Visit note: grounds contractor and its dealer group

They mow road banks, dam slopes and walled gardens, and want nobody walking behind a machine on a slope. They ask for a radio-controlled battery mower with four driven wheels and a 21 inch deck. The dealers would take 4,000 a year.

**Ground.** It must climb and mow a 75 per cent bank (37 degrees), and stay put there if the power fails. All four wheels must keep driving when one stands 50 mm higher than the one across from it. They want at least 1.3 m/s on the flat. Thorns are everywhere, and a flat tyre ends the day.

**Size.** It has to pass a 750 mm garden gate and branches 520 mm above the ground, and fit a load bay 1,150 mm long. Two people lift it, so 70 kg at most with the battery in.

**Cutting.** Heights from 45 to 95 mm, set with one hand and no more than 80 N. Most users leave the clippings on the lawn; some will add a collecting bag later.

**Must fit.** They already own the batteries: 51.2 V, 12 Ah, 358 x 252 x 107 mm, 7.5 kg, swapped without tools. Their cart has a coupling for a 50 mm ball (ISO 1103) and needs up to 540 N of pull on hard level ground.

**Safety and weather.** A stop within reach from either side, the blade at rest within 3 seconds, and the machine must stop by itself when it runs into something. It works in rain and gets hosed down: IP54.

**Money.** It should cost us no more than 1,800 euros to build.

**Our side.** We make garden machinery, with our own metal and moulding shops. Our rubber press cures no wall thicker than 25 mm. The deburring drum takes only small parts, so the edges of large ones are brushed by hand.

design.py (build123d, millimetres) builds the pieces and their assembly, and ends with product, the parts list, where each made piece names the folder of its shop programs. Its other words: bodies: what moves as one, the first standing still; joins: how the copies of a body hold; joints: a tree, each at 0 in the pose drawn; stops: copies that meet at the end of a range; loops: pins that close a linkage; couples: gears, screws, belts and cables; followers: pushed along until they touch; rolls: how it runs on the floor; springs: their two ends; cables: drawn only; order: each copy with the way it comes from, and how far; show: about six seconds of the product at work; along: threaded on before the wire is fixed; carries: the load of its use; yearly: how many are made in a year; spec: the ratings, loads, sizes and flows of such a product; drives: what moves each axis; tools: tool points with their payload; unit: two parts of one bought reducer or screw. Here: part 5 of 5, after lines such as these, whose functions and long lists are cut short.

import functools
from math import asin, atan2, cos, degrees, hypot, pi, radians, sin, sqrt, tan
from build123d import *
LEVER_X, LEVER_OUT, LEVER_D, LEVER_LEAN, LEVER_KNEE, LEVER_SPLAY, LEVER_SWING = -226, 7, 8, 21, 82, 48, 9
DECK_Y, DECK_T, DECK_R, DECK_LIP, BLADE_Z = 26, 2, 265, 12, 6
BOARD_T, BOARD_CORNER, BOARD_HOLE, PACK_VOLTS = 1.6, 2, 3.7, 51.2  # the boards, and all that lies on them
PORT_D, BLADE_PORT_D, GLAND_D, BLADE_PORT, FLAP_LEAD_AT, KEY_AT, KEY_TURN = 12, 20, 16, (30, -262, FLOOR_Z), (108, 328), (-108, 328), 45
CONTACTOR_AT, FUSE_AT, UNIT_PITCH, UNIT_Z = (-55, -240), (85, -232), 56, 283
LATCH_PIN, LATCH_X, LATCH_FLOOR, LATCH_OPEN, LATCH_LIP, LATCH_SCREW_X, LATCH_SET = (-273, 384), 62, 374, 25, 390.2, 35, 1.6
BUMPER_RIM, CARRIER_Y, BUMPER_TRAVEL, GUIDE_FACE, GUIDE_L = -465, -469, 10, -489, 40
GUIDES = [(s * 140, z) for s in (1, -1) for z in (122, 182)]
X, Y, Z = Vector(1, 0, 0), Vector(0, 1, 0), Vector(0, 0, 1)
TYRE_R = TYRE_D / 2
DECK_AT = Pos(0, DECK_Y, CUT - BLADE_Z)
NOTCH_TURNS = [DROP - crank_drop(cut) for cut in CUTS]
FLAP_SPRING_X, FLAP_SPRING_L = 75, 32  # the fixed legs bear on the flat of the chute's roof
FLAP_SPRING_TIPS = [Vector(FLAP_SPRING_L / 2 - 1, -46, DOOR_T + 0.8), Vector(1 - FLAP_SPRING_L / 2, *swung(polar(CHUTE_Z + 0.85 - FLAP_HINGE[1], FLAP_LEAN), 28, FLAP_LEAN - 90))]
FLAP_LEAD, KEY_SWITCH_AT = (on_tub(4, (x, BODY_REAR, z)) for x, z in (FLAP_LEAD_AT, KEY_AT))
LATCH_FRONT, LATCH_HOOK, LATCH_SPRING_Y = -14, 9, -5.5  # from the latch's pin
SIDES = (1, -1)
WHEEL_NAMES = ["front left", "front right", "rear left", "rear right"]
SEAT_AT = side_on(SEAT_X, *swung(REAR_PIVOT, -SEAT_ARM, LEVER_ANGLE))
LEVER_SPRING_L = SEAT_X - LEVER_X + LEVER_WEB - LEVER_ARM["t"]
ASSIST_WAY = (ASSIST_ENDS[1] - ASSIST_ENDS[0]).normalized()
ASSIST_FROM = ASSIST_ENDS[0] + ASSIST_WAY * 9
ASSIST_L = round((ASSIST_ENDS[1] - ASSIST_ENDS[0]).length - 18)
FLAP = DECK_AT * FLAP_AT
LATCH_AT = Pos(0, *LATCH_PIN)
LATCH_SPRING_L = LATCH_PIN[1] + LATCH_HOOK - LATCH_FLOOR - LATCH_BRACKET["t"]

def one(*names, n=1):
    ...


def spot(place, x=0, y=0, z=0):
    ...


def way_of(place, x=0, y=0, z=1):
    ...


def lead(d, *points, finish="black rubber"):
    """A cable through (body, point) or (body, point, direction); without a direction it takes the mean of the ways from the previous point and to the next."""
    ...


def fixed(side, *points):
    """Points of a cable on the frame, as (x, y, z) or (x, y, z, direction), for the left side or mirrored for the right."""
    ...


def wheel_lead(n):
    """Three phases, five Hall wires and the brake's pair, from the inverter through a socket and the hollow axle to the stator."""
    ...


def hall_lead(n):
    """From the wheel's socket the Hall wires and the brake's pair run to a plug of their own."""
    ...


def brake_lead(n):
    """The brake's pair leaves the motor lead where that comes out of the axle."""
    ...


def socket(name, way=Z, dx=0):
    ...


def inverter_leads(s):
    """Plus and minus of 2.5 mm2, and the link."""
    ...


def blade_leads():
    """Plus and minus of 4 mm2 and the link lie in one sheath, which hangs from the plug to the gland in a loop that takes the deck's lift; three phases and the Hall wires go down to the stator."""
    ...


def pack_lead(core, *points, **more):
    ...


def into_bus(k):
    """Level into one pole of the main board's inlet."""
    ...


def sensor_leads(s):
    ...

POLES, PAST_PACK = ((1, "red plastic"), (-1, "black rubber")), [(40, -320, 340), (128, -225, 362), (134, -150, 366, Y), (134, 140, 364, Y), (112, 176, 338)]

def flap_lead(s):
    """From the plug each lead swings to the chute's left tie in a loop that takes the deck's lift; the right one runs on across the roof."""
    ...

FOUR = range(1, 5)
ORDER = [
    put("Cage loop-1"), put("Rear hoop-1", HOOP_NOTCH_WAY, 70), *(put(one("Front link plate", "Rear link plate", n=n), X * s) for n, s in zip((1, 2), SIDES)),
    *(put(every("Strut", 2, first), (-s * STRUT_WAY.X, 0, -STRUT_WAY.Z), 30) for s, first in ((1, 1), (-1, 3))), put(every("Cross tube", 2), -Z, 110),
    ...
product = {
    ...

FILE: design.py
    "springs": [
        {"copy": "Assist spring-1", "from": ["front cranks", ASSIST_FROM], "to": ["frame", ASSIST_FROM + ASSIST_WAY * ASSIST_L]},
        {"copy": "Lever spring-1", "from": ["rear cranks", SEAT_AT.position], "to": ["lever", spot(SEAT_AT, z=-LEVER_SPRING_L)]},
        {"copy": "Latch spring-1", "from": ["latch", spot(LATCH_AT, 0, LATCH_SPRING_Y, LATCH_HOOK)], "to": ["frame", spot(LATCH_AT, 0, LATCH_SPRING_Y, LATCH_HOOK - LATCH_SPRING_L)]},
        *({"copy": f"Bumper spring-{n}", "from": ["bumper", [x, GUIDE_FACE, z]], "to": ["frame", [x, CARRIER_Y, z]]} for n, (x, z) in zip(FOUR, GUIDES)),
        *({"copy": f"Flap spring-{n}", **{end: [body, spot(FLAP * Pos(s * FLAP_SPRING_X, 0), *tip)] for end, body, tip in zip(("from", "to"), ("flap", "deck"), FLAP_SPRING_TIPS)}} for n, s in zip((1, 2), SIDES)),
    ],
    "rolls": {"along": [0, -1, 0], "wheels": [[f"{name} wheel", f"Tyre-{n}"] for n, name in zip(FOUR, WHEEL_NAMES)]},
    # The motors do the braking. A spring brake on each rotor, 32 N m at the wheel, holds the mower when the enable line drops: 37 degrees of slope ask 10 N m.
    # A wheel's 34 N m take 13 A in the phases behind gears of 88%; its 250 W give 23 N m up to 1.1 m/s, and at 1.5 m/s the motor induces 40 V. The blade's 8.14 N m take 60 A, and 3200 rpm induce 45 V.
    "drives": [*({"joint": f"{name} wheel", "by": one("Wheel stator", "Wheel rotor", n=n), "rated": 23, "peak": 34, "speed": round(degrees(1500 / TYRE_R)), "brake": True} for n, name in zip(FOUR, WHEEL_NAMES)),
               {"joint": "blade", "by": one("Blade stator", "Blade rotor"), "rated": 2.4, "peak": 8.14, "speed": 3200 * 6}],
    "tools": [{"on": "Blade-1", "at": spot(DECK_AT, z=BLADE_Z), "payload_kg": 0}],
    "carries": [{"on": ["Tow ball-1"], "newtons": 540, "way": [0, 1, 0]}],
    # Rails:
    #   51.2 V, 67 A peak: pack > plug > 80 A fuse > contactor > bus on the main board, in 10 mm2 > a 40 A fuse for the blade's inverter and a 20 A fuse for each side's.
    #   12 V, 1 A: the main fuse's 3 A tap > 2 A fuse > key switch > converter on the main board, for the stop circuit, sensors and light strips; each inverter makes its own.
    #   3.3 V, 0.15 A: a regulator on each board, for its controller, and on the main board for the inertial unit and the radio.
    # Loads:
    #   Wheel motors, each 8 A peak from the bus and 13 A in the phases: a twin inverter in each cooler; a 5 mm lead with phases and Hall wires through each axle.
    #   Wheel brakes, 0.1 A each: outputs of the same inverter, behind a 0.5 A fuse; a pair in the same lead.
    #   Blade motor, 35 A peak from the bus and 60 A in the phases: the blade board under the motor's cap; a 9 mm supply and link lead from the main board.
    #   Four ultrasonic sensors, two bumper switches, two flap sensors: filtered inputs of the main board. Two light strips: a switch for each colour. 3 mm leads.
    #   The three inverters and the pack answer on one RS-485 pair. Each board reads the bus voltage; above 62 V the inverters brake into the windings and charge no more.
    # Stop:
    #   Both buttons, normally closed, feed a relay that holds itself, and that feeds the contactor's coil and the enable line. Only the key's start contact picks it up, so a released button starts nothing.
    #   Without enable, gates on the inverters shut the wheel bridges, drop the brakes and short the blade's windings, which stops it in 1.6 s.
    "cables": [
        *(make(n) for make in (wheel_lead, hall_lead, brake_lead) for n in FOUR), *(cable for s in SIDES for cable in [*sensor_leads(s), *inverter_leads(s), flap_lead(s)]), *blade_leads(),
        pack_lead(0, (42, -244, 352), (85, -236, UNIT_Z + 44, -Z), (85, -236, UNIT_Z + 24, -Z), finish="red plastic"),
        lead(7, *fixed(1, (72, -228, UNIT_Z + 24, Z), (40, -226, 342), (-18, -226, 356, -X), (-44, -230, UNIT_Z + 48, -Z)), finish="red plastic"),
        lead(7, *fixed(1, (-64, -250, UNIT_Z + 48, Z), (-34, -252, 358, X), (-2.5, -248, 320, -Z), *into_bus(1)), finish="red plastic"),
        pack_lead(1, (-12, -238, 330, (0, 0.4, -1)), *into_bus(-1)),
        pack_lead(2, (-18, -268, 345), socket("pack link", -Z)),
        lead(3, *fixed(1, (-55, -260, 305, -Y), (-46, -290, 304), socket("coil", -Z))),
        lead(3, *fixed(1, (72, -238, UNIT_Z + 24, Z), (40, -268, 336), (-8, -298, 328), (-26, -303, 304, -Z), socket("feed", -Z)), finish="red plastic"),
        lead(4, *fixed(-1, socket("key"), *PAST_PACK), ("frame", spot(KEY_SWITCH_AT, z=-22), way_of(KEY_SWITCH_AT))),
    ],
    "order": ORDER,
    "show": [
        {"move": {"lever": LEVER_SWING}, "seconds": 0.3}, {"move": {"lift": NOTCH_TURNS[0]}, "seconds": 0.8}, {"move": {"lift": NOTCH_TURNS[3]}, "seconds": 1}, {"move": {"lever": 0}, "seconds": 0.3},
        {"move": {"key": KEY_TURN}, "seconds": 0.2}, {"move": {"key": 0}, "seconds": 0.2}, {"move": {"blade": 1440, "roll": 700}, "seconds": 2.5, "steady": True}, {"move": {"bumper": BUMPER_TRAVEL, "blade": 1620}, "seconds": 0.3}, {"move": {"bumper": 0, "roll": 400}, "seconds": 1},
        {"move": {"flap": 60, "latch": LATCH_OPEN}, "seconds": 0.6}, {"move": {"lid": 75}, "seconds": 0.8}, {"move": {"lid": 0, "flap": 0}, "seconds": 0.8}, {"move": {"latch": 0}, "seconds": 0.2},
    ],
    "spec": {"grams": 61000, "volts": PACK_VOLTS, "watts": 1800, "ip": 54},
}
